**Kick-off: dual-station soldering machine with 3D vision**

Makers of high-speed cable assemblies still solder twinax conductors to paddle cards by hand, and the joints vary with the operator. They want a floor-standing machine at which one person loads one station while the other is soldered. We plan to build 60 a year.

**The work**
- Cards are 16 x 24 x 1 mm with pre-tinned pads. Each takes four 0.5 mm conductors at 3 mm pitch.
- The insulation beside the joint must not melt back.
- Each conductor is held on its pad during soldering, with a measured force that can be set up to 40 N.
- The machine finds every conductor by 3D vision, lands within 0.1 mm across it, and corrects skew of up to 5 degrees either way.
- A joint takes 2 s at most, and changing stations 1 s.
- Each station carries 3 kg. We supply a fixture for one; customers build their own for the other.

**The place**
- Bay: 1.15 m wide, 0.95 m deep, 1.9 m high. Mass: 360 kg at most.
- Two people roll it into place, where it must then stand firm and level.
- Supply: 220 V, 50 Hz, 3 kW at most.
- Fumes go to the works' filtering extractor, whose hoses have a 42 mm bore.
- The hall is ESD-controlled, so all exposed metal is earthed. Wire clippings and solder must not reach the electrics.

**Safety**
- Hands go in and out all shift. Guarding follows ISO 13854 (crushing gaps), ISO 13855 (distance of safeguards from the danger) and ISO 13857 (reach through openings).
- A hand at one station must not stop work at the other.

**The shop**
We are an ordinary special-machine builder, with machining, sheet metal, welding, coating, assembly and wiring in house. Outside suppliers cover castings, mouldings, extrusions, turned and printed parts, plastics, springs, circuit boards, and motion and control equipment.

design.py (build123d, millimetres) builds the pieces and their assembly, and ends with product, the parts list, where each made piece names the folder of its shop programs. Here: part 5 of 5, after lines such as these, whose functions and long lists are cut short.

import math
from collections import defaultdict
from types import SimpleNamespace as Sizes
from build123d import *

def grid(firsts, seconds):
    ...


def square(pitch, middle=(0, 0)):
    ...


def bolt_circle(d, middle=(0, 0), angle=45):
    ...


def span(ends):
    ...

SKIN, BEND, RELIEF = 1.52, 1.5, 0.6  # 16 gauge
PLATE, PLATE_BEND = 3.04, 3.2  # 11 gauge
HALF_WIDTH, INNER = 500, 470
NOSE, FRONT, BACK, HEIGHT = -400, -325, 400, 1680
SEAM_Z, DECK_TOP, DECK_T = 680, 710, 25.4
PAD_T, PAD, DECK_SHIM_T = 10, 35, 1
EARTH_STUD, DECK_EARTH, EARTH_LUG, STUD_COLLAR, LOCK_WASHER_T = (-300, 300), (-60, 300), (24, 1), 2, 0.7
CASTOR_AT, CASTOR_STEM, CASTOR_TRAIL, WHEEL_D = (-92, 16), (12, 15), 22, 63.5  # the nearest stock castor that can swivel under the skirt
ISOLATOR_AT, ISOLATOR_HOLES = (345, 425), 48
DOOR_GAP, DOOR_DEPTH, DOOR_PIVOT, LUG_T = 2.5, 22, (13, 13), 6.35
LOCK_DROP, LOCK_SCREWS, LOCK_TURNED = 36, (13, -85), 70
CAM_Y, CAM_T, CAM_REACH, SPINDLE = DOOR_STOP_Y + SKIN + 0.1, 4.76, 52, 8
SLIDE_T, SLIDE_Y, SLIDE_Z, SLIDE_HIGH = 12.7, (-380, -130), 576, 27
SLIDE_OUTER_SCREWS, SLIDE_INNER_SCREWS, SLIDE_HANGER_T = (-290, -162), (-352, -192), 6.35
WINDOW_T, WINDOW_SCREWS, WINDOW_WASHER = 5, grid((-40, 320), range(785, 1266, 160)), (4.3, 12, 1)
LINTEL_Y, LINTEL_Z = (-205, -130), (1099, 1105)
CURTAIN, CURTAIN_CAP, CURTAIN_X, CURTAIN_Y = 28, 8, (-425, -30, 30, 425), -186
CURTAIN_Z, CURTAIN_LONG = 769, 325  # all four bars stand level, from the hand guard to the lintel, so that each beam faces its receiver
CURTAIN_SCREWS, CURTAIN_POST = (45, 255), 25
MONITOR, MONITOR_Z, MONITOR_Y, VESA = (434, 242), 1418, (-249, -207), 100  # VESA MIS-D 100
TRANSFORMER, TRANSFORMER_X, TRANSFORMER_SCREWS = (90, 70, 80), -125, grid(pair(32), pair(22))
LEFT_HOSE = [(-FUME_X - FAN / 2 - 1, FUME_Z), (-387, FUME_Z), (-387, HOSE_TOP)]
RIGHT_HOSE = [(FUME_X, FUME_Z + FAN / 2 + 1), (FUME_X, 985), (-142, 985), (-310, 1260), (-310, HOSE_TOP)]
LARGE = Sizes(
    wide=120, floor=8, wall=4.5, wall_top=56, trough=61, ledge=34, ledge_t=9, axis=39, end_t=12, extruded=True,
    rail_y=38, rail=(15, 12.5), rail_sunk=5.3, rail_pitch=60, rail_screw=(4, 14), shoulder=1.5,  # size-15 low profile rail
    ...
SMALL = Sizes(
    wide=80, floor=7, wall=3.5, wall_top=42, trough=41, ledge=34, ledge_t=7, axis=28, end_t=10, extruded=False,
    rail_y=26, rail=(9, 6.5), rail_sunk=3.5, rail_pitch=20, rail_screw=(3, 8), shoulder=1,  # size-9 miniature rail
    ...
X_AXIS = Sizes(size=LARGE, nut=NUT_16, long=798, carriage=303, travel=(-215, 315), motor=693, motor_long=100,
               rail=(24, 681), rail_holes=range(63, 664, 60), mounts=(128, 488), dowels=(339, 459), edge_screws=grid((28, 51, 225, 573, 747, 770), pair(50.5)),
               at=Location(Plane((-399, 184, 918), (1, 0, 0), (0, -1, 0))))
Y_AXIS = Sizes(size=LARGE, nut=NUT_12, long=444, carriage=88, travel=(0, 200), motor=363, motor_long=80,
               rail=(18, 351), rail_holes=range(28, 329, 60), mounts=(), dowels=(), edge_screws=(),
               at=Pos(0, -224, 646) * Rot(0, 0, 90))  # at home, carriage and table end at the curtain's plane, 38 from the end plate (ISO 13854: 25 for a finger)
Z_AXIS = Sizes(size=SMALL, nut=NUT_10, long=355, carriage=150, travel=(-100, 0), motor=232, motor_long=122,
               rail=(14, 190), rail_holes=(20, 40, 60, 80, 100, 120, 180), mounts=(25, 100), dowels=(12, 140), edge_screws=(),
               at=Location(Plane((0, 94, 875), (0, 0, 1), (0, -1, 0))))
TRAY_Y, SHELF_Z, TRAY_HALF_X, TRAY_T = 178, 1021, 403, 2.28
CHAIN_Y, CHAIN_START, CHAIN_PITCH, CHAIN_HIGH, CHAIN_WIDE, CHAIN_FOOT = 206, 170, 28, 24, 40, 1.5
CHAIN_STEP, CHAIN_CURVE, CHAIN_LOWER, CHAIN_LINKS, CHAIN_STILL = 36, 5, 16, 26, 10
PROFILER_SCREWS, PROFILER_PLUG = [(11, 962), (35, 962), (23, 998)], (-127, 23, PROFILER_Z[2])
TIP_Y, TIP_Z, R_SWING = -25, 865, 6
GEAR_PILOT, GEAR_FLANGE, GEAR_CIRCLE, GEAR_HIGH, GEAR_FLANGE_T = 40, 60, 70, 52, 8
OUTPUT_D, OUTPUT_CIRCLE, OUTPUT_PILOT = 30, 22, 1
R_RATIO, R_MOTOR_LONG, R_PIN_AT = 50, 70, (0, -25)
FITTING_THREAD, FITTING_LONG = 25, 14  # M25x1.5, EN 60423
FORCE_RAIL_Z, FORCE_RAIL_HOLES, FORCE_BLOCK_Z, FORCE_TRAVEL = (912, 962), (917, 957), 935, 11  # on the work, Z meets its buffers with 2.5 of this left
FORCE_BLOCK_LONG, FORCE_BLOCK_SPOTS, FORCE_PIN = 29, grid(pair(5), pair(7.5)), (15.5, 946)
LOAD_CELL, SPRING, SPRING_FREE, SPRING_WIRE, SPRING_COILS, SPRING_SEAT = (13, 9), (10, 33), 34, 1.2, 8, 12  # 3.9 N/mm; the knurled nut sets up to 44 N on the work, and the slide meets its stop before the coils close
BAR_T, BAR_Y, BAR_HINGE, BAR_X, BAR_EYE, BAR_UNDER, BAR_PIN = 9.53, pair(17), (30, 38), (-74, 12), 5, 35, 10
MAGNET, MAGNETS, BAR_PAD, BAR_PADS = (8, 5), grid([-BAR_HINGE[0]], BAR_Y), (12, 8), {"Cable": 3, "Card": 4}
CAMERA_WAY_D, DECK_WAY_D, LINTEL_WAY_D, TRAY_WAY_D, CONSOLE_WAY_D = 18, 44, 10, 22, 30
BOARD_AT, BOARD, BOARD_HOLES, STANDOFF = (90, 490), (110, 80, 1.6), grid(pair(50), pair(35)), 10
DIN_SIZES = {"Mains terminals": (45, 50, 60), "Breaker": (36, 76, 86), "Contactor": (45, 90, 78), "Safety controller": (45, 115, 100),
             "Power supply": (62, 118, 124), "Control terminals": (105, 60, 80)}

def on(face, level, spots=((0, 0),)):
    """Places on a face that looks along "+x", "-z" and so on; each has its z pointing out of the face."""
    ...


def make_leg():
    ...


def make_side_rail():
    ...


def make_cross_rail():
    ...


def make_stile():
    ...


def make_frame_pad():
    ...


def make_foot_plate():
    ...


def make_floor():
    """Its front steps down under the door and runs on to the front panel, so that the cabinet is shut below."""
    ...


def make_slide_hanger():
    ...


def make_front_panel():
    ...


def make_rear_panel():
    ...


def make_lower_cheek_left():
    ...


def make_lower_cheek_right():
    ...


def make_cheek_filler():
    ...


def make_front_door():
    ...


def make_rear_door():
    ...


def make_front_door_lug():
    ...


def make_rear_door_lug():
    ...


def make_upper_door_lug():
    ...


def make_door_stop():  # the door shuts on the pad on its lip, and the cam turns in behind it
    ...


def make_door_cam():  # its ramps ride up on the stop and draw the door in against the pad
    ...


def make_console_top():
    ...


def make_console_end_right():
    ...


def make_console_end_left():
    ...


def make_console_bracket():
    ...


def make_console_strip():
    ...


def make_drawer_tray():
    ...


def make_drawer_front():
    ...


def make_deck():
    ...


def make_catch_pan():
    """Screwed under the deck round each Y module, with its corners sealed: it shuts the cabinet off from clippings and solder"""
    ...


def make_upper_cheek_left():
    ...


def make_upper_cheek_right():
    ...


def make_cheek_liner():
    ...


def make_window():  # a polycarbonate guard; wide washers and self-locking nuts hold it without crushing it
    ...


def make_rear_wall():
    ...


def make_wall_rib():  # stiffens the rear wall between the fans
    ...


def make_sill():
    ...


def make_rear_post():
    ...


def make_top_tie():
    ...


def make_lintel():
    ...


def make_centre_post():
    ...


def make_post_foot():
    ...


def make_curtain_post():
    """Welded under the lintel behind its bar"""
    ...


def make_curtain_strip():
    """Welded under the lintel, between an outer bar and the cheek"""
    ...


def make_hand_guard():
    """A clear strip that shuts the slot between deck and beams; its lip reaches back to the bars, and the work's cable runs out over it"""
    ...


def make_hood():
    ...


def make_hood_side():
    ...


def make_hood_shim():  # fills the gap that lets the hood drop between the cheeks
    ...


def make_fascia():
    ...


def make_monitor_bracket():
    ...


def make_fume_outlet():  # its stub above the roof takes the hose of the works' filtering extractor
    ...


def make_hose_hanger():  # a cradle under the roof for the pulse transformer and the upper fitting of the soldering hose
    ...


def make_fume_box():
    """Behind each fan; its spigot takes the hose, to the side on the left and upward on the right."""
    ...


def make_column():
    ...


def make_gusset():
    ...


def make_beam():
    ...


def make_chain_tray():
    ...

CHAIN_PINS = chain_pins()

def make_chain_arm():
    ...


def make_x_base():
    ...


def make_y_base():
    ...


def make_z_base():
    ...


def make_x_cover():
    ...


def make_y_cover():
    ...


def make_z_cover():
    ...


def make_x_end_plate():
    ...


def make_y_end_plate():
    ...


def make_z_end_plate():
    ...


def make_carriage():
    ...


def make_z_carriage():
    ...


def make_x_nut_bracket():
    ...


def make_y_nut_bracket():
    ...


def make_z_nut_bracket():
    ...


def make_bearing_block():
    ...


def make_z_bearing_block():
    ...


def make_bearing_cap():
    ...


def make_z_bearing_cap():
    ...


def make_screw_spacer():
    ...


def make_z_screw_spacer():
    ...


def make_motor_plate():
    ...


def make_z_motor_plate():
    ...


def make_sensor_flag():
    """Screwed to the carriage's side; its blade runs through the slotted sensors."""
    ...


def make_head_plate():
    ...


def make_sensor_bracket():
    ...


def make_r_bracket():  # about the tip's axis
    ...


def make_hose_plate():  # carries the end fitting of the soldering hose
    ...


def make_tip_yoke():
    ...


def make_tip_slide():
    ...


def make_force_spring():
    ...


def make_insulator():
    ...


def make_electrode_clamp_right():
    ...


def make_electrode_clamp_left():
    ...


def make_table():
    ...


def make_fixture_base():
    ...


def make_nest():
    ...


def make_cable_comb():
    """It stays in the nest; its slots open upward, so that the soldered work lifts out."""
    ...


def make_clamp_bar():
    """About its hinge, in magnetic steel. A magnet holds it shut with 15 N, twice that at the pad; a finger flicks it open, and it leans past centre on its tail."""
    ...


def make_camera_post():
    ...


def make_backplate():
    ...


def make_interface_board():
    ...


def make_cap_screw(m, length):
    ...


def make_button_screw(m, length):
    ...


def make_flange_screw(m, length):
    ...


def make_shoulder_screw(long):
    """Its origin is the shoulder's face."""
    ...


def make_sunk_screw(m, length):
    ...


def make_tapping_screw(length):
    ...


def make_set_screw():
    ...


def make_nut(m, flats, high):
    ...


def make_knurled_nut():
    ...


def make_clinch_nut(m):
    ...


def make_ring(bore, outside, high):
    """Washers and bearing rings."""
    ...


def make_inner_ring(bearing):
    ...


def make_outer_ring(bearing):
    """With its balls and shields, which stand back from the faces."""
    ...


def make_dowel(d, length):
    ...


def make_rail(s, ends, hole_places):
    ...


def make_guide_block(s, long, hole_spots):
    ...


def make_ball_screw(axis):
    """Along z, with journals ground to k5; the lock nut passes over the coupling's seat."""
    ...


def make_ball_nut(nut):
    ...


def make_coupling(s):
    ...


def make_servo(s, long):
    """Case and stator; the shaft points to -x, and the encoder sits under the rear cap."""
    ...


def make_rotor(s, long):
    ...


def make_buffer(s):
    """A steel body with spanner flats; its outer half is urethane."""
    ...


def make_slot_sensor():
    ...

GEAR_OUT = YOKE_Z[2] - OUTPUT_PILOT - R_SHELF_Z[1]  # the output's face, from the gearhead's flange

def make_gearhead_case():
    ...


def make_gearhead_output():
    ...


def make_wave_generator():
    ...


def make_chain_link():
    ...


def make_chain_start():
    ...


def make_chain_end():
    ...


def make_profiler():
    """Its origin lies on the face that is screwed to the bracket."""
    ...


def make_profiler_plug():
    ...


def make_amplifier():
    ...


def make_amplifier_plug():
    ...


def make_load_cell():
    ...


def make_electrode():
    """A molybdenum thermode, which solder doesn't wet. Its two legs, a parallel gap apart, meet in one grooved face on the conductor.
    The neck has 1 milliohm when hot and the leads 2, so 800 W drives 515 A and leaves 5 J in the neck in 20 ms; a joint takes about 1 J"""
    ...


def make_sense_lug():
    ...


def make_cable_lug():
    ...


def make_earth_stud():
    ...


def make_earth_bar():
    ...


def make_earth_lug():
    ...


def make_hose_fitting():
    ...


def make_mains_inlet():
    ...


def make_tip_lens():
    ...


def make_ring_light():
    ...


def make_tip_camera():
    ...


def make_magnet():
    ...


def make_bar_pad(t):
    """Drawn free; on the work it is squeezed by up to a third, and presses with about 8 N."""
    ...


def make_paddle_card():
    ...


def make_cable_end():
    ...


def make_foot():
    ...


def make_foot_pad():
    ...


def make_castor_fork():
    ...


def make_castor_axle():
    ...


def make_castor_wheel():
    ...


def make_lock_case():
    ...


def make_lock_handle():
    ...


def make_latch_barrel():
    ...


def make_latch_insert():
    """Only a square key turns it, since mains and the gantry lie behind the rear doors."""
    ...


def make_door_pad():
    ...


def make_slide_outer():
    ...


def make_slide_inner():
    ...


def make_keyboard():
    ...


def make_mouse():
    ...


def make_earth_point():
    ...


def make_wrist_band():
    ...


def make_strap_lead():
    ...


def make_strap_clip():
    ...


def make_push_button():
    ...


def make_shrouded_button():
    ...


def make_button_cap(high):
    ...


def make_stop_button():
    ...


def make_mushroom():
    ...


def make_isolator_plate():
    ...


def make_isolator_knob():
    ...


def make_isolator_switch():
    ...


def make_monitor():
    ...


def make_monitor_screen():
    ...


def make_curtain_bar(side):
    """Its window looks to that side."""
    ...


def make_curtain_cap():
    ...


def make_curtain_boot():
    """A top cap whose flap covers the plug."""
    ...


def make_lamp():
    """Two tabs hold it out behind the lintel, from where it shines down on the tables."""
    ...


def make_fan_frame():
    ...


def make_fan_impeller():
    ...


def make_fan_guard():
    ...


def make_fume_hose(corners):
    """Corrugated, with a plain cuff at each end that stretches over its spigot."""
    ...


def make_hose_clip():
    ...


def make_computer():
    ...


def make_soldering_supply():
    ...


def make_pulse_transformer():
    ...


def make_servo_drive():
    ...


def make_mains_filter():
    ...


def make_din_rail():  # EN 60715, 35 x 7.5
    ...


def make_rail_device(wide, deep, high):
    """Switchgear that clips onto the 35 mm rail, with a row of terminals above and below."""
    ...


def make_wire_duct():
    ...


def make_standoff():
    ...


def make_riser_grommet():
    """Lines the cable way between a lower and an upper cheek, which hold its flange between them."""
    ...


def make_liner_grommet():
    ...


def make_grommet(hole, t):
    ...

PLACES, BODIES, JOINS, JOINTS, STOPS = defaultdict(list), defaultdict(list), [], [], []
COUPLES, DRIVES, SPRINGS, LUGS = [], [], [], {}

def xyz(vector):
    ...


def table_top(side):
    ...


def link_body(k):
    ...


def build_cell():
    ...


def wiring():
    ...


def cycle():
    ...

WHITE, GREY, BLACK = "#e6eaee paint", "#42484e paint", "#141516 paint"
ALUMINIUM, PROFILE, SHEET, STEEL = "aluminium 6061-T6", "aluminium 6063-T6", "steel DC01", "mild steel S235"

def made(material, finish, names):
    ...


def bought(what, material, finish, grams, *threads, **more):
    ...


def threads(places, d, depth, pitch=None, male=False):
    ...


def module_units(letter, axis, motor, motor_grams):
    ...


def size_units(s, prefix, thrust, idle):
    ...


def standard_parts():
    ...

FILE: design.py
def piece_list():
    gearhead, chain = "strain wave gearbox size 11, 50:1, sealed, crossed-roller output, clamp hub input", "energy chain 20 x 28, R43, with end brackets"
    force_guide, camera = "miniature linear ball guide size 9, 50 long", "inspection camera 24 V 3 W with telecentric lens and ring light"
    profiler, amplifier = "3D laser line profiler 24 V 12 W with its plug", "load cell amplifier and sensor hub 24 V 2 W with plugs"
    foot, castor, slide = "levelling foot M16, 76 mm, rubber pad", "swivel castor 63.5 mm, 150 kg, M12 stem", "ball-bearing drawer slide 27 x 250 with end stops and hold-in detent"
    lock, latch, isolator = "swing handle cabinet lock with key and detent", "quarter-turn cabinet latch 22 mm with detent, for a square key", "red and yellow rotary handle for an isolator"
    button, stop = "push button 22 mm, 24 V 3 A", "emergency stop button 22 mm, two opening contacts, 24 V 3 A"
    monitor, curtain, fan = "panel monitor 18.5 inch 24 V 20 W", f"safety light curtain type 4, {CURTAIN_LONG} mm, 14 mm resolution, 24 V 3 W", "fan 120 x 25, 24 V 5 W"
    strap, barrel = "wrist strap lead with plug and clip", threads(on("+z", 0), 22, 26, 1, True)
    spindle, bar = threads(on("+y", CAM_Y + CAM_T - 0.5), 5, 11), threads(on("+y", CURTAIN / 2, grid([0], CURTAIN_SCREWS)), 4, 8)
    return {
        **made(STEEL, WHITE, "Leg, Side rail, Cross rail, Stile, Frame pad, Foot plate, Sill, Rear post, Top tie, Lintel, Centre post, Curtain post"),
        **made(STEEL, WHITE, "Slide hanger, Front door lug, Rear door lug, Upper door lug"),
        **made(SHEET, WHITE, "Floor, Front panel, Rear panel, Lower cheek left, Lower cheek right, Cheek filler, Front door, Rear door, Door stop"),
        **made(SHEET, WHITE, "Upper cheek left, Upper cheek right, Cheek liner, Rear wall, Wall rib, Post foot, Curtain strip, Chain tray, Catch pan"),
        **made(SHEET, GREY, "Console top, Console end left, Console end right, Console bracket, Drawer tray, Drawer front, Hood, Hood side, Monitor bracket, Hose hanger"),
        **made(STEEL, GREY, "Fume outlet"),
        **made(SHEET, BLACK, "Chain arm"), **made(STEEL, BLACK, "Hose plate"),
        **made(STEEL, "zinc steel", "Door cam"), **made(SHEET, "zinc steel", "Bearing cap, Z bearing cap"),
        **made("aluminium 5052-H32", "aluminium", "Backplate, Z cover"),
        **made("acrylic", "#050506 plastic", "Fascia, Console strip"),
        **made("PC", "clear", "Window"), **made("PET", "clear", "Hand guard"),
        **made("PA12", "black plastic", "Fume box"),
        **made(PROFILE, "aluminium", "Beam, X base, Y base, X cover, Y cover"),
        **made(ALUMINIUM, "aluminium", "Deck, Column, Gusset, X end plate, Y end plate, Z end plate, Carriage, Z carriage, X nut bracket, Y nut bracket, Z nut bracket"),
        **made(ALUMINIUM, "aluminium", "Bearing block, Z bearing block, Motor plate, Z motor plate, Sensor flag, Head plate, Sensor bracket, R bracket"),
        **made(ALUMINIUM, "aluminium", "Z base, Tip yoke, Tip slide, Table, Fixture base, Camera post"),
        **made("free-cutting steel 11SMnPb30", "blackened steel", "Screw spacer, Z screw spacer"),
        **made("stainless steel 304", "stainless steel", "Hood shim"), **made("stainless steel 430", "stainless steel", "Clamp bar"),
        **made("spring steel", "steel", "Force spring"),
        **made("copper", "copper", "Electrode clamp left, Electrode clamp right"),
        **made("phenolic laminate", "#2b2d2e plastic", "Insulator, Nest, Cable comb"),
        **made("FR4", "green plastic", "Interface board"),
        **standard_parts(),
        "Knurled nut": {"bought": "DIN466 M4"}, "Set screw": {"bought": "ISO4026 M4x8"},
        "Tapping screw 13": {"bought": "TAPPING 4.2x13"}, "Tapping screw 38": {"bought": "TAPPING 4.2x38"},
        "Magnet": {"bought": "MAGNET {}x{}".format(*MAGNET)},
        **{f"{work} pad": bought(f"self-adhesive silicone foam pad 12 x 8 x {t}", "foam", "black rubber", 0.03 * t) for work, t in BAR_PADS.items()},
        "Window washer": bought("wide washer 4.3 x 12 x 1", "steel", "zinc steel", 0.8),
        "Deck shim": bought("laminated peel shim washer 8.4 x 30 x 1", "stainless steel", "stainless steel", 5),
        "Door washer": bought("nylon spacer washer 6.4 x 12 x 2.5", "PA6", "white plastic", 0.3),
        "Door pad": bought("self-adhesive foam strip 12 x 3, 100 long", "foam", "black rubber", 0.5),
        "Fitting nut": bought("lock nut M25x1.5", "brass", "chrome", 8, threads(on("+z", 3.5), FITTING_THREAD, 3.5, 1.5)),
        "Ring nut": bought("ring nut M22x1", "brass", "chrome", 7, threads(on("+z", 4), 22, 4, 1)),
        "Inlet nut": bought("lock nut M20x1.5", "PA6", "black plastic", 2, threads(on("+z", 5), 20, 5, 1.5)),
        "Standoff": bought("hexagon standoff M3x10, male and female", "brass", "brass", 2, threads(on("+z", STANDOFF), 3, 7), threads(on("+z", 0), 3, 5, male=True)),
        **module_units("X", X_AXIS, "AC servo motor 220 V 400 W, 1.27 N m, 3000 rpm, rotor 0.3 kg cm2, 17-bit encoder", 1300),
        **module_units("Y", Y_AXIS, "AC servo motor 220 V 200 W, 0.64 N m, 3000 rpm, 17-bit encoder", 900),
        **module_units("Z", Z_AXIS, "AC servo motor 220 V 100 W, 0.32 N m, 3000 rpm, 17-bit encoder, spring-applied brake", 700),
        **size_units(LARGE, "", "angular contact ball bearing 7000, 10 x 26 x 8, sealed", "shielded ball bearing 8 x 22 x 7"),
        **size_units(SMALL, "Z ", "angular contact ball bearing 706, 6 x 17 x 6, sealed", "shielded ball bearing 6 x 17 x 6"),
        "Slot sensor": bought("slotted optical sensor 24 V", "PBT-GF30", "#8c1c1c plastic", 4),
        "R motor": bought("AC servo motor 220 V 50 W, 0.16 N m, 3000 rpm, 17-bit encoder", "aluminium", BLACK, 260),
        "R rotor": bought("AC servo motor 220 V 50 W, 0.16 N m, 3000 rpm, 17-bit encoder", "steel", "steel", 80),
        "Gearhead case": bought(gearhead, "aluminium", "aluminium", 220, threads(on("+z", GEAR_HIGH, bolt_circle(SMALL.circle)), 3, 9)),
        "Gearhead output": bought(gearhead, "steel", "steel", 100, threads(on("-z", GEAR_OUT, bolt_circle(OUTPUT_CIRCLE)), 3, 8)),
        "Wave generator": bought(gearhead, "steel", "steel", 45),
        "Force rail": bought(force_guide, "steel", "steel", 19),
        "Force block": bought(force_guide, "steel", "steel", 16, threads(on("+z", SMALL.block[2], FORCE_BLOCK_SPOTS), 3, SMALL.block_thread)),
        "Load cell": bought("in-line load cell 100 N with M4 studs", "stainless steel", "stainless steel", 11,
                            threads(on("+z", 6.5), 4, 6.5, male=True), threads(on("+z", -LOAD_CELL[1]), 4, 19, male=True)),
        "Electrode": bought("molybdenum thermode 1.2 x 1.2 with wire groove, a wear part", "molybdenum", "steel", 4.7),
        "Sense lug": bought("crimp ring lug 0.5 mm2, M3 eye", "copper", "zinc steel", 0.3),
        "Cable lug": bought("tubular cable lug 16 mm2, M4 eye", "copper", "copper", 5),
        "Hose fitting": bought("conduit end fitting 28 mm with cable grip, M25x1.5", "PA6", "black plastic", 13, threads(on("+z", 0), FITTING_THREAD, 9, 1.5, True)),
        "Chain link": bought(chain, "PA6", "black plastic", 9), "Chain start": bought(chain, "PA6", "black plastic", 8), "Chain end": bought(chain, "PA6", "black plastic", 8),
        "Profiler": bought(profiler, "aluminium", "#363c43 paint", 620, threads(on("+x", 0, PROFILER_SCREWS), 4, 9)),
        "Profiler plug": bought(profiler, "PA6", "white plastic", 15),
        "Amplifier": bought(amplifier, "aluminium", "aluminium", 70), "Amplifier plug": bought(amplifier, "PA6", "#d8341e plastic", 2),
        "Tip camera": bought(camera, "aluminium", BLACK, 70), "Tip lens": bought(camera, "aluminium", "aluminium", 95), "Ring light": bought(camera, "aluminium", BLACK, 8),
        "Paddle card": bought("pre-tinned paddle card, the work", "FR4", "green plastic", 1, prop=True),
        "Cable end": bought("stripped twinax end, the work", "copper", "grey plastic", 2, prop=True),
        "Foot": bought(foot, "steel", "chrome", 480, threads(on("+z", 135), 16, 88, male=True)), "Foot pad": bought(foot, "rubber", "#e8601c plastic", 55),
        "Castor fork": bought(castor, "steel", BLACK, 340, threads(on("+z", CASTOR_STEM[1]), *CASTOR_STEM, male=True)),
        "Castor axle": bought(castor, "steel", "zinc steel", 30), "Castor wheel": bought(castor, "PA6", "black plastic", 90),
        "Lock case": bought(lock, "zinc", "aluminium", 130, threads(on("+y", 0, grid([0], LOCK_SCREWS)), 3, 4.5)), "Lock handle": bought(lock, "zinc", "aluminium", 90, spindle),
        "Latch barrel": bought(latch, "zinc", "chrome", 35, threads(on("+y", 18), 22, 18, 1, True)), "Latch insert": bought(latch, "zinc", "chrome", 30, spindle),
        "Slide outer": bought(slide, "steel", "zinc steel", 130, threads(on("-x", 0, grid(SLIDE_OUTER_SCREWS, [0])), 4, 4)),
        "Slide inner": bought(slide, "steel", "zinc steel", 100, threads(on("+x", SLIDE_T, grid(SLIDE_INNER_SCREWS, [0])), 4, 8)),
        "Keyboard": bought("compact cordless keyboard", "ABS", "black plastic", 380), "Mouse": bought("cordless mouse", "ABS", "black plastic", 70),
        "Earth point": bought("weighted ESD earthing point", "ABS", "black plastic", 180), "Wrist band": bought("ESD wrist band", "PA6", "#4f86b0 plastic", 12),
        "Strap lead": bought(strap, "PVC", "black plastic", 20), "Strap clip": bought(strap, "PVC", "#c8202a plastic", 10),
        "Push button": bought(button, "stainless steel", "stainless steel", 35, barrel), "Shrouded button": bought(button, "stainless steel", "stainless steel", 45, barrel),
        "Green cap": bought(button, "PC", "#14a078 plastic", 2), "Black cap": bought(button, "PC", "black plastic", 2),
        "Blue cap": bought(button, "PC", "#1e5fd0 plastic", 2), "Amber cap": bought(button, "PC", "#f5a814 plastic", 4),
        "Stop button": bought(stop, "PA6", "#f0a030 plastic", 35, barrel), "Mushroom": bought(stop, "PA6", "#d81e2c plastic", 10),
        "Isolator plate": bought(isolator, "PC", "#f2b01e plastic", 40, threads(on("-z", 0, square(ISOLATOR_HOLES)), 4, 8)),
        "Isolator knob": bought(isolator, "PC", "#c81822 plastic", 25),
        "Isolator switch": bought("isolator switch, two poles, 220 V 25 A", "PA6", "grey plastic", 150),
        "Monitor": bought(monitor, "ABS", "#17181a plastic", 2400, threads(on("+y", MONITOR_Y[1], square(VESA)), 4, 9)),
        "Monitor screen": bought(monitor, "glass", "#39423f plastic", 200),
        "Curtain emitter": bought(curtain, "aluminium", "#ecd024 paint", 280, bar), "Curtain receiver": bought(curtain, "aluminium", "#ecd024 paint", 280, bar),
        "Curtain cap": bought(curtain, "PA6", "black plastic", 8), "Curtain top cap": bought(curtain, "PA6", "white plastic", 8),
        "Curtain boot": bought(curtain, "PA6", "black plastic", 9),
        "Lamp": bought("LED bar lamp 24 V 8 W", "aluminium", "white plastic", 220),
        "Fan frame": bought(fan, "PBT-GF30", "black plastic", 110), "Fan impeller": bought(fan, "PBT-GF30", "black plastic", 60),
        "Fan guard": bought("wire finger guard 120 mm", "steel", "chrome", 35),
        "Left hose": bought("corrugated fume hose, 42 bore, 1.0 m", "TPE", "#1d2124 plastic", 260),
        "Right hose": bought("corrugated fume hose, 42 bore, 1.1 m", "TPE", "#1d2124 plastic", 300),
        "Hose clip": bought("worm-drive hose clip 32 to 50", "stainless steel", "stainless steel", 18),
        "Computer": bought("industrial computer with motion and vision cards, 220 V 300 W", "steel", BLACK, 9500),
        "Soldering supply": bought("pulse soldering power supply 220 V 800 W, with current and voltage monitor", "steel", "grey paint", 19000),
        "Pulse transformer": bought("potted pulse transformer for the soldering supply, 600 A, with thermal cut-out", "steel", BLACK, 2600, threads(on("-z", 0, TRANSFORMER_SCREWS), 5, 11)),
        "Servo drive": bought("servo drive 220 V, to 400 W, 9 A peak, with safe stop, safe torque off and a safe position output", "PC", "dark grey plastic", 900),
        "Mains filter": bought("mains filter 250 V 16 A", "steel", "zinc steel", 350),
        "Mains inlet": bought("mains inlet socket 220 V 20 A, L, N and PE, keyed, M20x1.5", "PA6", "black plastic", 10, threads(on("+z", 0), 20, 9, 1.5, True)),
        "DIN rail": bought("top-hat rail 35 x 7.5, 560 long", "steel", "zinc steel", 190),
        "Wire duct": bought("slotted wire duct 40 x 45, 660 long", "PVC", "grey plastic", 170),
        **{f"{where} grommet": bought(f"rubber grommet, hole {hole} mm", "rubber", "black rubber", grams) for where, hole, grams in (
            ("Tray", TRAY_WAY_D, 1.5), ("Pan", TRAY_WAY_D, 1.5), ("Console", CONSOLE_WAY_D, 2.5),
            ("Deck", DECK_WAY_D, 12), ("Camera", CAMERA_WAY_D, 4.5), ("Lintel", LINTEL_WAY_D, 0.9))},
        "Riser grommet": bought("oblong rubber grommet 18 x 130", "rubber", "black rubber", 7), "Liner grommet": bought("rubber grommet strip, 470 long", "rubber", "black rubber", 8),
        "Earth stud": bought("earthing weld stud M6 with collar", "steel", "copper", 4, threads(on("+z", STUD_COLLAR + 9), 6, 9, male=True)),
        "Earth bar": bought("earth terminal bar, ten ways", "brass", "brass", 90),
        "Earth lug": bought("crimp ring lug 6 mm2, M6 eye", "copper", "zinc steel", 3),
        "Toothed lock washer": bought("toothed lock washer 6.4 x 11 x 0.7", "steel", "zinc steel", 0.3),
        "Mains terminals": bought("terminal blocks L, N, PE, 32 A", "PA6", "grey plastic", 90),
        "Breaker": bought("circuit breaker C16 with 30 mA earth-leakage trip, 220 V", "PA6", "white plastic", 220),
        "Contactor": bought("safety contactor 18 A, 24 V coil", "PA6", "grey plastic", 380),
        "Safety controller": bought("safety controller 24 V 4 W", "PA6", "#ecd024 plastic", 300),
        "Power supply": bought("rail power supply 220 V to 24 V 10 A, 240 W", "aluminium", "aluminium", 1000),
        "Control terminals": bought("remote I/O terminal block 24 V, 32 points and one analogue input", "PA6", "green plastic", 260)}


def copies(name, piece):
    return [place * piece for place in PLACES[name]]


if __name__ == "__main__":
    order = build_cell()
    assembly = Compound(children=[
        *copies("Leg", make_leg()),  # Leg
        *copies("Side rail", make_side_rail()),  # Side rail
        *copies("Cross rail", make_cross_rail()),  # Cross rail
        *copies("Stile", make_stile()),  # Stile
        *copies("Frame pad", make_frame_pad()),  # Frame pad
        *copies("Foot plate", make_foot_plate()),  # Foot plate
        *copies("Sill", make_sill()),  # Sill
        *copies("Rear post", make_rear_post()),  # Rear post
        *copies("Top tie", make_top_tie()),  # Top tie
        *copies("Lintel", make_lintel()),  # Lintel
        *copies("Centre post", make_centre_post()),  # Centre post
        *copies("Curtain post", make_curtain_post()),  # Curtain post
        *copies("Slide hanger", make_slide_hanger()),  # Slide hanger
        *copies("Front door lug", make_front_door_lug()),  # Front door lug
        *copies("Rear door lug", make_rear_door_lug()),  # Rear door lug
        *copies("Upper door lug", make_upper_door_lug()),  # Upper door lug
        *copies("Floor", make_floor()),  # Floor
        *copies("Front panel", make_front_panel()),  # Front panel
        *copies("Rear panel", make_rear_panel()),  # Rear panel
        *copies("Lower cheek left", make_lower_cheek_left()),  # Lower cheek left
        *copies("Lower cheek right", make_lower_cheek_right()),  # Lower cheek right
        *copies("Cheek filler", make_cheek_filler()),  # Cheek filler
        *copies("Front door", make_front_door()),  # Front door
        *copies("Rear door", make_rear_door()),  # Rear door
        *copies("Door stop", make_door_stop()),  # Door stop
        *copies("Upper cheek left", make_upper_cheek_left()),  # Upper cheek left
        *copies("Upper cheek right", make_upper_cheek_right()),  # Upper cheek right
        *copies("Cheek liner", make_cheek_liner()),  # Cheek liner
        *copies("Rear wall", make_rear_wall()),  # Rear wall
        *copies("Wall rib", make_wall_rib()),  # Wall rib
        *copies("Post foot", make_post_foot()),  # Post foot
        *copies("Curtain strip", make_curtain_strip()),  # Curtain strip
        *copies("Chain tray", make_chain_tray()),  # Chain tray
        *copies("Catch pan", make_catch_pan()),  # Catch pan
        *copies("Console top", make_console_top()),  # Console top
        *copies("Console end left", make_console_end_left()),  # Console end left
        *copies("Console end right", make_console_end_right()),  # Console end right
        *copies("Console bracket", make_console_bracket()),  # Console bracket
        *copies("Drawer tray", make_drawer_tray()),  # Drawer tray
        *copies("Drawer front", make_drawer_front()),  # Drawer front
        *copies("Hood", make_hood()),  # Hood
        *copies("Hood side", make_hood_side()),  # Hood side
        *copies("Monitor bracket", make_monitor_bracket()),  # Monitor bracket
        *copies("Hose hanger", make_hose_hanger()),  # Hose hanger
        *copies("Fume outlet", make_fume_outlet()),  # Fume outlet
        *copies("Chain arm", make_chain_arm()),  # Chain arm
        *copies("Hose plate", make_hose_plate()),  # Hose plate
        *copies("Door cam", make_door_cam()),  # Door cam
        *copies("Bearing cap", make_bearing_cap()),  # Bearing cap
        *copies("Z bearing cap", make_z_bearing_cap()),  # Z bearing cap
        *copies("Backplate", make_backplate()),  # Backplate
        *copies("Fascia", make_fascia()),  # Fascia
        *copies("Console strip", make_console_strip()),  # Console strip
        *copies("Window", make_window()),  # Window
        *copies("Hand guard", make_hand_guard()),  # Hand guard
        *copies("Fume box", make_fume_box()),  # Fume box
        *copies("Beam", make_beam()),  # Beam
        *copies("X base", make_x_base()),  # X base
        *copies("Y base", make_y_base()),  # Y base
        *copies("Z base", make_z_base()),  # Z base
        *copies("X cover", make_x_cover()),  # X cover
        *copies("Y cover", make_y_cover()),  # Y cover
        *copies("Z cover", make_z_cover()),  # Z cover
        *copies("Deck", make_deck()),  # Deck
        *copies("Column", make_column()),  # Column
        *copies("Gusset", make_gusset()),  # Gusset
        *copies("X end plate", make_x_end_plate()),  # X end plate
        *copies("Y end plate", make_y_end_plate()),  # Y end plate
        *copies("Z end plate", make_z_end_plate()),  # Z end plate
        *copies("Carriage", make_carriage()),  # Carriage
        *copies("Z carriage", make_z_carriage()),  # Z carriage
        *copies("X nut bracket", make_x_nut_bracket()),  # X nut bracket
        *copies("Y nut bracket", make_y_nut_bracket()),  # Y nut bracket
        *copies("Z nut bracket", make_z_nut_bracket()),  # Z nut bracket
        *copies("Bearing block", make_bearing_block()),  # Bearing block
        *copies("Z bearing block", make_z_bearing_block()),  # Z bearing block
        *copies("Motor plate", make_motor_plate()),  # Motor plate
        *copies("Z motor plate", make_z_motor_plate()),  # Z motor plate
        *copies("Sensor flag", make_sensor_flag()),  # Sensor flag
        *copies("Head plate", make_head_plate()),  # Head plate
        *copies("Sensor bracket", make_sensor_bracket()),  # Sensor bracket
        *copies("R bracket", make_r_bracket()),  # R bracket
        *copies("Tip yoke", make_tip_yoke()),  # Tip yoke
        *copies("Tip slide", make_tip_slide()),  # Tip slide
        *copies("Table", make_table()),  # Table
        *copies("Fixture base", make_fixture_base()),  # Fixture base
        *copies("Camera post", make_camera_post()),  # Camera post
        *copies("Screw spacer", make_screw_spacer()),  # Screw spacer
        *copies("Z screw spacer", make_z_screw_spacer()),  # Z screw spacer
        *copies("Clamp bar", make_clamp_bar()),  # Clamp bar
        *copies("Hood shim", make_hood_shim()),  # Hood shim
        *copies("Force spring", make_force_spring()),  # Force spring
        *copies("Electrode clamp left", make_electrode_clamp_left()),  # Electrode clamp left
        *copies("Electrode clamp right", make_electrode_clamp_right()),  # Electrode clamp right
        *copies("Insulator", make_insulator()),  # Insulator
        *copies("Nest", make_nest()),  # Nest
        *copies("Cable comb", make_cable_comb()),  # Cable comb
        *copies("Interface board", make_interface_board()),  # Interface board
        *copies("Flange screw M5x8", make_flange_screw(5, 8)),  # Flange screw M5x8
        *copies("Flange screw M5x12", make_flange_screw(5, 12)),  # Flange screw M5x12
        *copies("Flange screw M5x16", make_flange_screw(5, 16)),  # Flange screw M5x16
        *copies("Flange screw M6x16", make_flange_screw(6, 16)),  # Flange screw M6x16
        *copies("Shoulder screw 6x5", make_shoulder_screw(5)),  # Shoulder screw 6x5
        *copies("Shoulder screw 6x10", make_shoulder_screw(BAR_PIN)),  # Shoulder screw 6x10
        *copies("Shoulder screw 6x12", make_shoulder_screw(12)),  # Shoulder screw 6x12
        *copies("Shoulder screw 6x20", make_shoulder_screw(20)),  # Shoulder screw 6x20
        *copies("Door washer", make_ring(6.4, 12, DOOR_GAP)),  # Door washer
        *copies("Window washer", make_ring(*WINDOW_WASHER)),  # Window washer
        *copies("Deck shim", make_ring(8.4, 30, DECK_SHIM_T)),  # Deck shim
        *copies("Door pad", make_door_pad()),  # Door pad
        *copies("Magnet", make_magnet()),  # Magnet
        *copies("Cable pad", make_bar_pad(BAR_PADS["Cable"])),  # Cable pad
        *copies("Card pad", make_bar_pad(BAR_PADS["Card"])),  # Card pad
        *copies("Fitting nut", make_nut(FITTING_THREAD, 30, 3.5)),  # Fitting nut
        *copies("Ring nut", make_nut(22, 26, 4)),  # Ring nut
        *copies("Inlet nut", make_nut(20, 24, 5)),  # Inlet nut
        *copies("Standoff", make_standoff()),  # Standoff
        *copies("X rail", make_rail(LARGE, X_AXIS.rail, X_AXIS.rail_holes)),  # X rail
        *copies("X guide block", make_guide_block(LARGE, LARGE.block[0], LARGE.block_holes)),  # X guide block
        *copies("X ball screw", make_ball_screw(X_AXIS)),  # X ball screw
        *copies("X ball nut", make_ball_nut(X_AXIS.nut)),  # X ball nut
        *copies("X motor", make_servo(LARGE, X_AXIS.motor_long)),  # X motor
        *copies("X rotor", make_rotor(LARGE, X_AXIS.motor_long)),  # X rotor
        *copies("Y rail", make_rail(LARGE, Y_AXIS.rail, Y_AXIS.rail_holes)),  # Y rail
        *copies("Y guide block", make_guide_block(LARGE, LARGE.block[0], LARGE.block_holes)),  # Y guide block
        *copies("Y ball screw", make_ball_screw(Y_AXIS)),  # Y ball screw
        *copies("Y ball nut", make_ball_nut(Y_AXIS.nut)),  # Y ball nut
        *copies("Y motor", make_servo(LARGE, Y_AXIS.motor_long)),  # Y motor
        *copies("Y rotor", make_rotor(LARGE, Y_AXIS.motor_long)),  # Y rotor
        *copies("Z rail", make_rail(SMALL, Z_AXIS.rail, Z_AXIS.rail_holes)),  # Z rail
        *copies("Z guide block", make_guide_block(SMALL, SMALL.block[0], SMALL.block_holes)),  # Z guide block
        *copies("Z ball screw", make_ball_screw(Z_AXIS)),  # Z ball screw
        *copies("Z ball nut", make_ball_nut(Z_AXIS.nut)),  # Z ball nut
        *copies("Z motor", make_servo(SMALL, Z_AXIS.motor_long)),  # Z motor
        *copies("Z rotor", make_rotor(SMALL, Z_AXIS.motor_long)),  # Z rotor
        *copies("Thrust outer ring", make_outer_ring(LARGE.thrust)),  # Thrust outer ring
        *copies("Thrust inner ring", make_inner_ring(LARGE.thrust)),  # Thrust inner ring
        *copies("Idle outer ring", make_outer_ring(LARGE.idle)),  # Idle outer ring
        *copies("Idle inner ring", make_inner_ring(LARGE.idle)),  # Idle inner ring
        *copies("Lock nut", make_nut(LARGE.thrust[0], *LARGE.nut)),  # Lock nut
        *copies("Coupling", make_coupling(LARGE)),  # Coupling
        *copies("Buffer", make_buffer(LARGE)),  # Buffer
        *copies("Bumper", make_ring(*LARGE.bumper)),  # Bumper
        *copies("Z thrust outer ring", make_outer_ring(SMALL.thrust)),  # Z thrust outer ring
        *copies("Z thrust inner ring", make_inner_ring(SMALL.thrust)),  # Z thrust inner ring
        *copies("Z idle outer ring", make_outer_ring(SMALL.idle)),  # Z idle outer ring
        *copies("Z idle inner ring", make_inner_ring(SMALL.idle)),  # Z idle inner ring
        *copies("Z lock nut", make_nut(SMALL.thrust[0], *SMALL.nut)),  # Z lock nut
        *copies("Z coupling", make_coupling(SMALL)),  # Z coupling
        *copies("Z buffer", make_buffer(SMALL)),  # Z buffer
        *copies("Z bumper", make_ring(*SMALL.bumper)),  # Z bumper
        *copies("Slot sensor", make_slot_sensor()),  # Slot sensor
        *copies("R motor", make_servo(SMALL, R_MOTOR_LONG)),  # R motor
        *copies("R rotor", make_rotor(SMALL, R_MOTOR_LONG)),  # R rotor
        *copies("Gearhead case", make_gearhead_case()),  # Gearhead case
        *copies("Gearhead output", make_gearhead_output()),  # Gearhead output
        *copies("Wave generator", make_wave_generator()),  # Wave generator
        *copies("Force rail", make_rail(SMALL, FORCE_RAIL_Z, FORCE_RAIL_HOLES)),  # Force rail
        *copies("Force block", make_guide_block(SMALL, FORCE_BLOCK_LONG, FORCE_BLOCK_SPOTS)),  # Force block
        *copies("Load cell", make_load_cell()),  # Load cell
        *copies("Electrode", make_electrode()),  # Electrode
        *copies("Cable lug", make_cable_lug()),  # Cable lug
        *copies("Sense lug", make_sense_lug()),  # Sense lug
        *copies("Hose fitting", make_hose_fitting()),  # Hose fitting
        *copies("Chain link", make_chain_link()),  # Chain link
        *copies("Chain start", make_chain_start()),  # Chain start
        *copies("Chain end", make_chain_end()),  # Chain end
        *copies("Profiler", make_profiler()),  # Profiler
        *copies("Profiler plug", make_profiler_plug()),  # Profiler plug
        *copies("Amplifier", make_amplifier()),  # Amplifier
        *copies("Amplifier plug", make_amplifier_plug()),  # Amplifier plug
        *copies("Tip camera", make_tip_camera()),  # Tip camera
        *copies("Tip lens", make_tip_lens()),  # Tip lens
        *copies("Ring light", make_ring_light()),  # Ring light
        *copies("Paddle card", make_paddle_card()),  # Paddle card
        *copies("Cable end", make_cable_end()),  # Cable end
        *copies("Foot", make_foot()),  # Foot
        *copies("Foot pad", make_foot_pad()),  # Foot pad
        *copies("Castor fork", make_castor_fork()),  # Castor fork
        *copies("Castor axle", make_castor_axle()),  # Castor axle
        *copies("Castor wheel", make_castor_wheel()),  # Castor wheel
        *copies("Lock case", make_lock_case()),  # Lock case
        *copies("Lock handle", make_lock_handle()),  # Lock handle
        *copies("Latch barrel", make_latch_barrel()),  # Latch barrel
        *copies("Latch insert", make_latch_insert()),  # Latch insert
        *copies("Slide outer", make_slide_outer()),  # Slide outer
        *copies("Slide inner", make_slide_inner()),  # Slide inner
        *copies("Keyboard", make_keyboard()),  # Keyboard
        *copies("Mouse", make_mouse()),  # Mouse
        *copies("Earth point", make_earth_point()),  # Earth point
        *copies("Wrist band", make_wrist_band()),  # Wrist band
        *copies("Strap lead", make_strap_lead()),  # Strap lead
        *copies("Strap clip", make_strap_clip()),  # Strap clip
        *copies("Push button", make_push_button()),  # Push button
        *copies("Shrouded button", make_shrouded_button()),  # Shrouded button
        *copies("Green cap", make_button_cap(6.5)),  # Green cap
        *copies("Black cap", make_button_cap(6.5)),  # Black cap
        *copies("Blue cap", make_button_cap(6.5)),  # Blue cap
        *copies("Amber cap", make_button_cap(14)),  # Amber cap
        *copies("Stop button", make_stop_button()),  # Stop button
        *copies("Mushroom", make_mushroom()),  # Mushroom
        *copies("Isolator plate", make_isolator_plate()),  # Isolator plate
        *copies("Isolator knob", make_isolator_knob()),  # Isolator knob
        *copies("Isolator switch", make_isolator_switch()),  # Isolator switch
        *copies("Monitor", make_monitor()),  # Monitor
        *copies("Monitor screen", make_monitor_screen()),  # Monitor screen
        *copies("Curtain emitter", make_curtain_bar(1)),  # Curtain emitter
        *copies("Curtain receiver", make_curtain_bar(-1)),  # Curtain receiver
        *copies("Curtain cap", make_curtain_cap()),  # Curtain cap
        *copies("Curtain top cap", make_curtain_cap()),  # Curtain top cap
        *copies("Curtain boot", make_curtain_boot()),  # Curtain boot
        *copies("Lamp", make_lamp()),  # Lamp
        *copies("Fan frame", make_fan_frame()),  # Fan frame
        *copies("Fan impeller", make_fan_impeller()),  # Fan impeller
        *copies("Fan guard", make_fan_guard()),  # Fan guard
        *copies("Left hose", make_fume_hose(LEFT_HOSE)),  # Left hose
        *copies("Right hose", make_fume_hose(RIGHT_HOSE)),  # Right hose
        *copies("Hose clip", make_hose_clip()),  # Hose clip
        *copies("Computer", make_computer()),  # Computer
        *copies("Soldering supply", make_soldering_supply()),  # Soldering supply
        *copies("Pulse transformer", make_pulse_transformer()),  # Pulse transformer
        *copies("Servo drive", make_servo_drive()),  # Servo drive
        *copies("Mains filter", make_mains_filter()),  # Mains filter
        *copies("Mains inlet", make_mains_inlet()),  # Mains inlet
        *copies("DIN rail", make_din_rail()),  # DIN rail
        *copies("Wire duct", make_wire_duct()),  # Wire duct
        *copies("Tray grommet", make_grommet(TRAY_WAY_D, TRAY_T)),  # Tray grommet
        *copies("Pan grommet", make_grommet(TRAY_WAY_D, SKIN)),  # Pan grommet
        *copies("Console grommet", make_grommet(CONSOLE_WAY_D, SKIN + PLATE)),  # Console grommet
        *copies("Deck grommet", make_grommet(DECK_WAY_D, DECK_T)),  # Deck grommet
        *copies("Camera grommet", make_grommet(CAMERA_WAY_D, DECK_T)),  # Camera grommet
        *copies("Lintel grommet", make_grommet(LINTEL_WAY_D, span(LINTEL_Z))),  # Lintel grommet
        *copies("Riser grommet", make_riser_grommet()),  # Riser grommet
        *copies("Liner grommet", make_liner_grommet()),  # Liner grommet

        *copies("Earth stud", make_earth_stud()),  # Earth stud
        *copies("Earth bar", make_earth_bar()),  # Earth bar
        *copies("Earth lug", make_earth_lug()),  # Earth lug
        *copies("Toothed lock washer", make_ring(6.4, 11, 0.7)),  # Toothed lock washer
        *copies("Mains terminals", make_rail_device(*DIN_SIZES["Mains terminals"])),  # Mains terminals
        *copies("Breaker", make_rail_device(*DIN_SIZES["Breaker"])),  # Breaker
        *copies("Contactor", make_rail_device(*DIN_SIZES["Contactor"])),  # Contactor
        *copies("Safety controller", make_rail_device(*DIN_SIZES["Safety controller"])),  # Safety controller
        *copies("Power supply", make_rail_device(*DIN_SIZES["Power supply"])),  # Power supply
        *copies("Control terminals", make_rail_device(*DIN_SIZES["Control terminals"])),  # Control terminals
        *copies("Button screw M3x5", make_button_screw(3, 5)),  # Button screw M3x5
        *copies("Button screw M3x6", make_button_screw(3, 6)),  # Button screw M3x6
        *copies("Button screw M3x8", make_button_screw(3, 8)),  # Button screw M3x8
        *copies("Button screw M4x6", make_button_screw(4, 6)),  # Button screw M4x6
        *copies("Button screw M4x8", make_button_screw(4, 8)),  # Button screw M4x8
        *copies("Button screw M4x10", make_button_screw(4, 10)),  # Button screw M4x10
        *copies("Button screw M4x12", make_button_screw(4, 12)),  # Button screw M4x12
        *copies("Button screw M4x16", make_button_screw(4, 16)),  # Button screw M4x16
        *copies("Button screw M4x35", make_button_screw(4, 35)),  # Button screw M4x35
        *copies("Button screw M4x45", make_button_screw(4, 45)),  # Button screw M4x45
        *copies("Button screw M5x8", make_button_screw(5, 8)),  # Button screw M5x8
        *copies("Button screw M5x16", make_button_screw(5, 16)),  # Button screw M5x16
        *copies("Cap screw M3x8", make_cap_screw(3, 8)),  # Cap screw M3x8
        *copies("Cap screw M3x10", make_cap_screw(3, 10)),  # Cap screw M3x10
        *copies("Cap screw M3x12", make_cap_screw(3, 12)),  # Cap screw M3x12
        *copies("Cap screw M3x14", make_cap_screw(3, 14)),  # Cap screw M3x14
        *copies("Cap screw M3x18", make_cap_screw(3, 18)),  # Cap screw M3x18
        *copies("Cap screw M4x8", make_cap_screw(4, 8)),  # Cap screw M4x8
        *copies("Cap screw M4x10", make_cap_screw(4, 10)),  # Cap screw M4x10
        *copies("Cap screw M4x12", make_cap_screw(4, 12)),  # Cap screw M4x12
        *copies("Cap screw M4x14", make_cap_screw(4, 14)),  # Cap screw M4x14
        *copies("Cap screw M4x16", make_cap_screw(4, 16)),  # Cap screw M4x16
        *copies("Cap screw M4x18", make_cap_screw(4, 18)),  # Cap screw M4x18
        *copies("Cap screw M5x12", make_cap_screw(5, 12)),  # Cap screw M5x12
        *copies("Cap screw M5x16", make_cap_screw(5, 16)),  # Cap screw M5x16
        *copies("Cap screw M5x18", make_cap_screw(5, 18)),  # Cap screw M5x18
        *copies("Cap screw M5x20", make_cap_screw(5, 20)),  # Cap screw M5x20
        *copies("Cap screw M5x25", make_cap_screw(5, 25)),  # Cap screw M5x25
        *copies("Cap screw M5x35", make_cap_screw(5, 35)),  # Cap screw M5x35
        *copies("Cap screw M6x12", make_cap_screw(6, 12)),  # Cap screw M6x12
        *copies("Cap screw M6x18", make_cap_screw(6, 18)),  # Cap screw M6x18
        *copies("Cap screw M6x25", make_cap_screw(6, 25)),  # Cap screw M6x25
        *copies("Cap screw M6x50", make_cap_screw(6, 50)),  # Cap screw M6x50
        *copies("Cap screw M8x16", make_cap_screw(8, 16)),  # Cap screw M8x16
        *copies("Cap screw M8x25", make_cap_screw(8, 25)),  # Cap screw M8x25
        *copies("Cap screw M8x40", make_cap_screw(8, 40)),  # Cap screw M8x40
        *copies("Clinch nut M4", make_clinch_nut(4)),  # Clinch nut M4
        *copies("Clinch nut M5", make_clinch_nut(5)),  # Clinch nut M5
        *copies("Dowel 3x10", make_dowel(3, 10)),  # Dowel 3x10
        *copies("Dowel 4x12", make_dowel(4, 12)),  # Dowel 4x12
        *copies("Dowel 5x12", make_dowel(5, 12)),  # Dowel 5x12
        *copies("Dowel 6x16", make_dowel(6, 16)),  # Dowel 6x16
        *copies("Knurled nut", make_knurled_nut()),  # Knurled nut
        *copies("Locking nut M4", make_nut(4, 7, 5)),  # Locking nut M4
        *copies("Nut M3", make_nut(3, 5.5, 2.4)),  # Nut M3
        *copies("Nut M4", make_nut(4, 7, 3.2)),  # Nut M4
        *copies("Nut M6", make_nut(6, 10, 5.2)),  # Nut M6
        *copies("Nut M16", make_nut(16, 24, 14.8)),  # Nut M16
        *copies("Set screw", make_set_screw()),  # Set screw
        *copies("Sunk screw M3x12", make_sunk_screw(3, 12)),  # Sunk screw M3x12
        *copies("Sunk screw M4x16", make_sunk_screw(4, 16)),  # Sunk screw M4x16
        *copies("Tapping screw 13", make_tapping_screw(13)),  # Tapping screw 13
        *copies("Tapping screw 38", make_tapping_screw(38)),  # Tapping screw 38
        *copies("Thin nut M4", make_nut(4, 7, 2)),  # Thin nut M4
        *copies("Washer M8", make_ring(8.4, 16, 1.6)),  # Washer M8
    ])

    product = {
        "name": "Dual-station 3D-vision parallel-gap soldering cell",
        "yearly": 60,
        "pieces": piece_list(),
        "bodies": dict(BODIES),
        "joins": JOINS,
        "joints": JOINTS,  # X, Y and Z run from buffer to buffer; the controller keeps the lowered tip out of the tip camera and the clamp bars
        "stops": STOPS,
        "loops": [{"between": [link_body(CHAIN_LINKS - 1), "x carriage"], "at": [CHAIN_PINS[-1][0], CHAIN_Y, CHAIN_PINS[-1][1]], "axis": [0, 1, 0]}],
        "couples": COUPLES,
        "springs": SPRINGS,
        "drives": DRIVES,
        "tools": [{"on": "Electrode-1", "at": [0, TIP_Y, TIP_Z], "payload_kg": 4.5},  # it carries nothing, but presses with up to 44 N
                  *({"on": f"Table-{k}", "at": xyz(table_top(side).position), "payload_kg": 3} for k, side in ((1, -1), (2, 1)))],
        # 220 V, 13 A at most: inlet, terminals, isolator, C16 breaker, filter. From there to the computer (1.4 A), the 24 V supply (1.2 A),
        #   and through two contactors in series to the five servo drives (6 A) and the soldering supply (3.7 A).
        # PE: terminals, earth bar on the backplate, and from there to frame, deck, console, canopy, hood and the three doors; the drawer has a lead to the frame, and motors are earthed in their cables.
        # 24 V, 10 A from the rail supply, 4 A used: safety controller, contactor coils, I/O block, interface board, curtains, monitor, lamp, three fans, the hub on the head.
        # Soldering pulse, under 20 ms: supply, primary lead with PE in the left cheek, transformer under the roof; then, under 5 V, 1.05 m of 25 mm2 pair in the hose,
        #   braids, clamps, electrode. A twisted sense pair runs from the electrode's screws to the supply, which regulates and judges each pulse by it.
        # Y1, Y2, X: motor (4.9, 4.9, 8.4 A peak) and encoder cables to drives 1 to 3; limit sensors to those drives' inputs, home sensors to the board.
        # Z, R: motor (3.3 A peak) and encoder cables through the chain to drives 4 and 5. The Z brake's two cores run in the motor cable from the board's output.
        #   The safety controller switches that output on only while drive 4 reports that it holds the head. R finds its zero against its stop screw.
        # Z sensors and load cell: to the hub, and by one cable through the chain to the I/O block; from there the limits go to drive 4 and home to the board.
        # Profiler and tip camera: data and 24 V in one cable each from the computer's vision card. Monitor: video from the computer.
        # Three stop buttons, both curtains and the blue reset button: to the safety controller. It has a stop lead to each drive, which brakes (20 ms and 5 mm at most) and then takes torque off.
        #   A stop button stops all five drives, sets the Z brake and opens both contactors, until reset.
        #   A curtain leaves the contactors shut and stops its own Y; it stops X, Z and R and blocks the pulse unless drive 3's safe position output has the head at the other station.
        #   The fixtures stay behind the beams, and the fixed hand guard shuts the slot under them.
        # Start and mode buttons: to the I/O block, on the drives' bus from the computer.
        "cables": wiring(),
        "order": order,
        "show": cycle(),
        "carries": [{"on": ["Table-1"], "newtons": 75}, {"on": ["Table-2"], "newtons": 75}],
        "spec": {"size": [2 * HALF_WIDTH, BACK - NOSE, HEIGHT], "volts": 220, "watts": 3000,
                 "grams": 320000},
    }
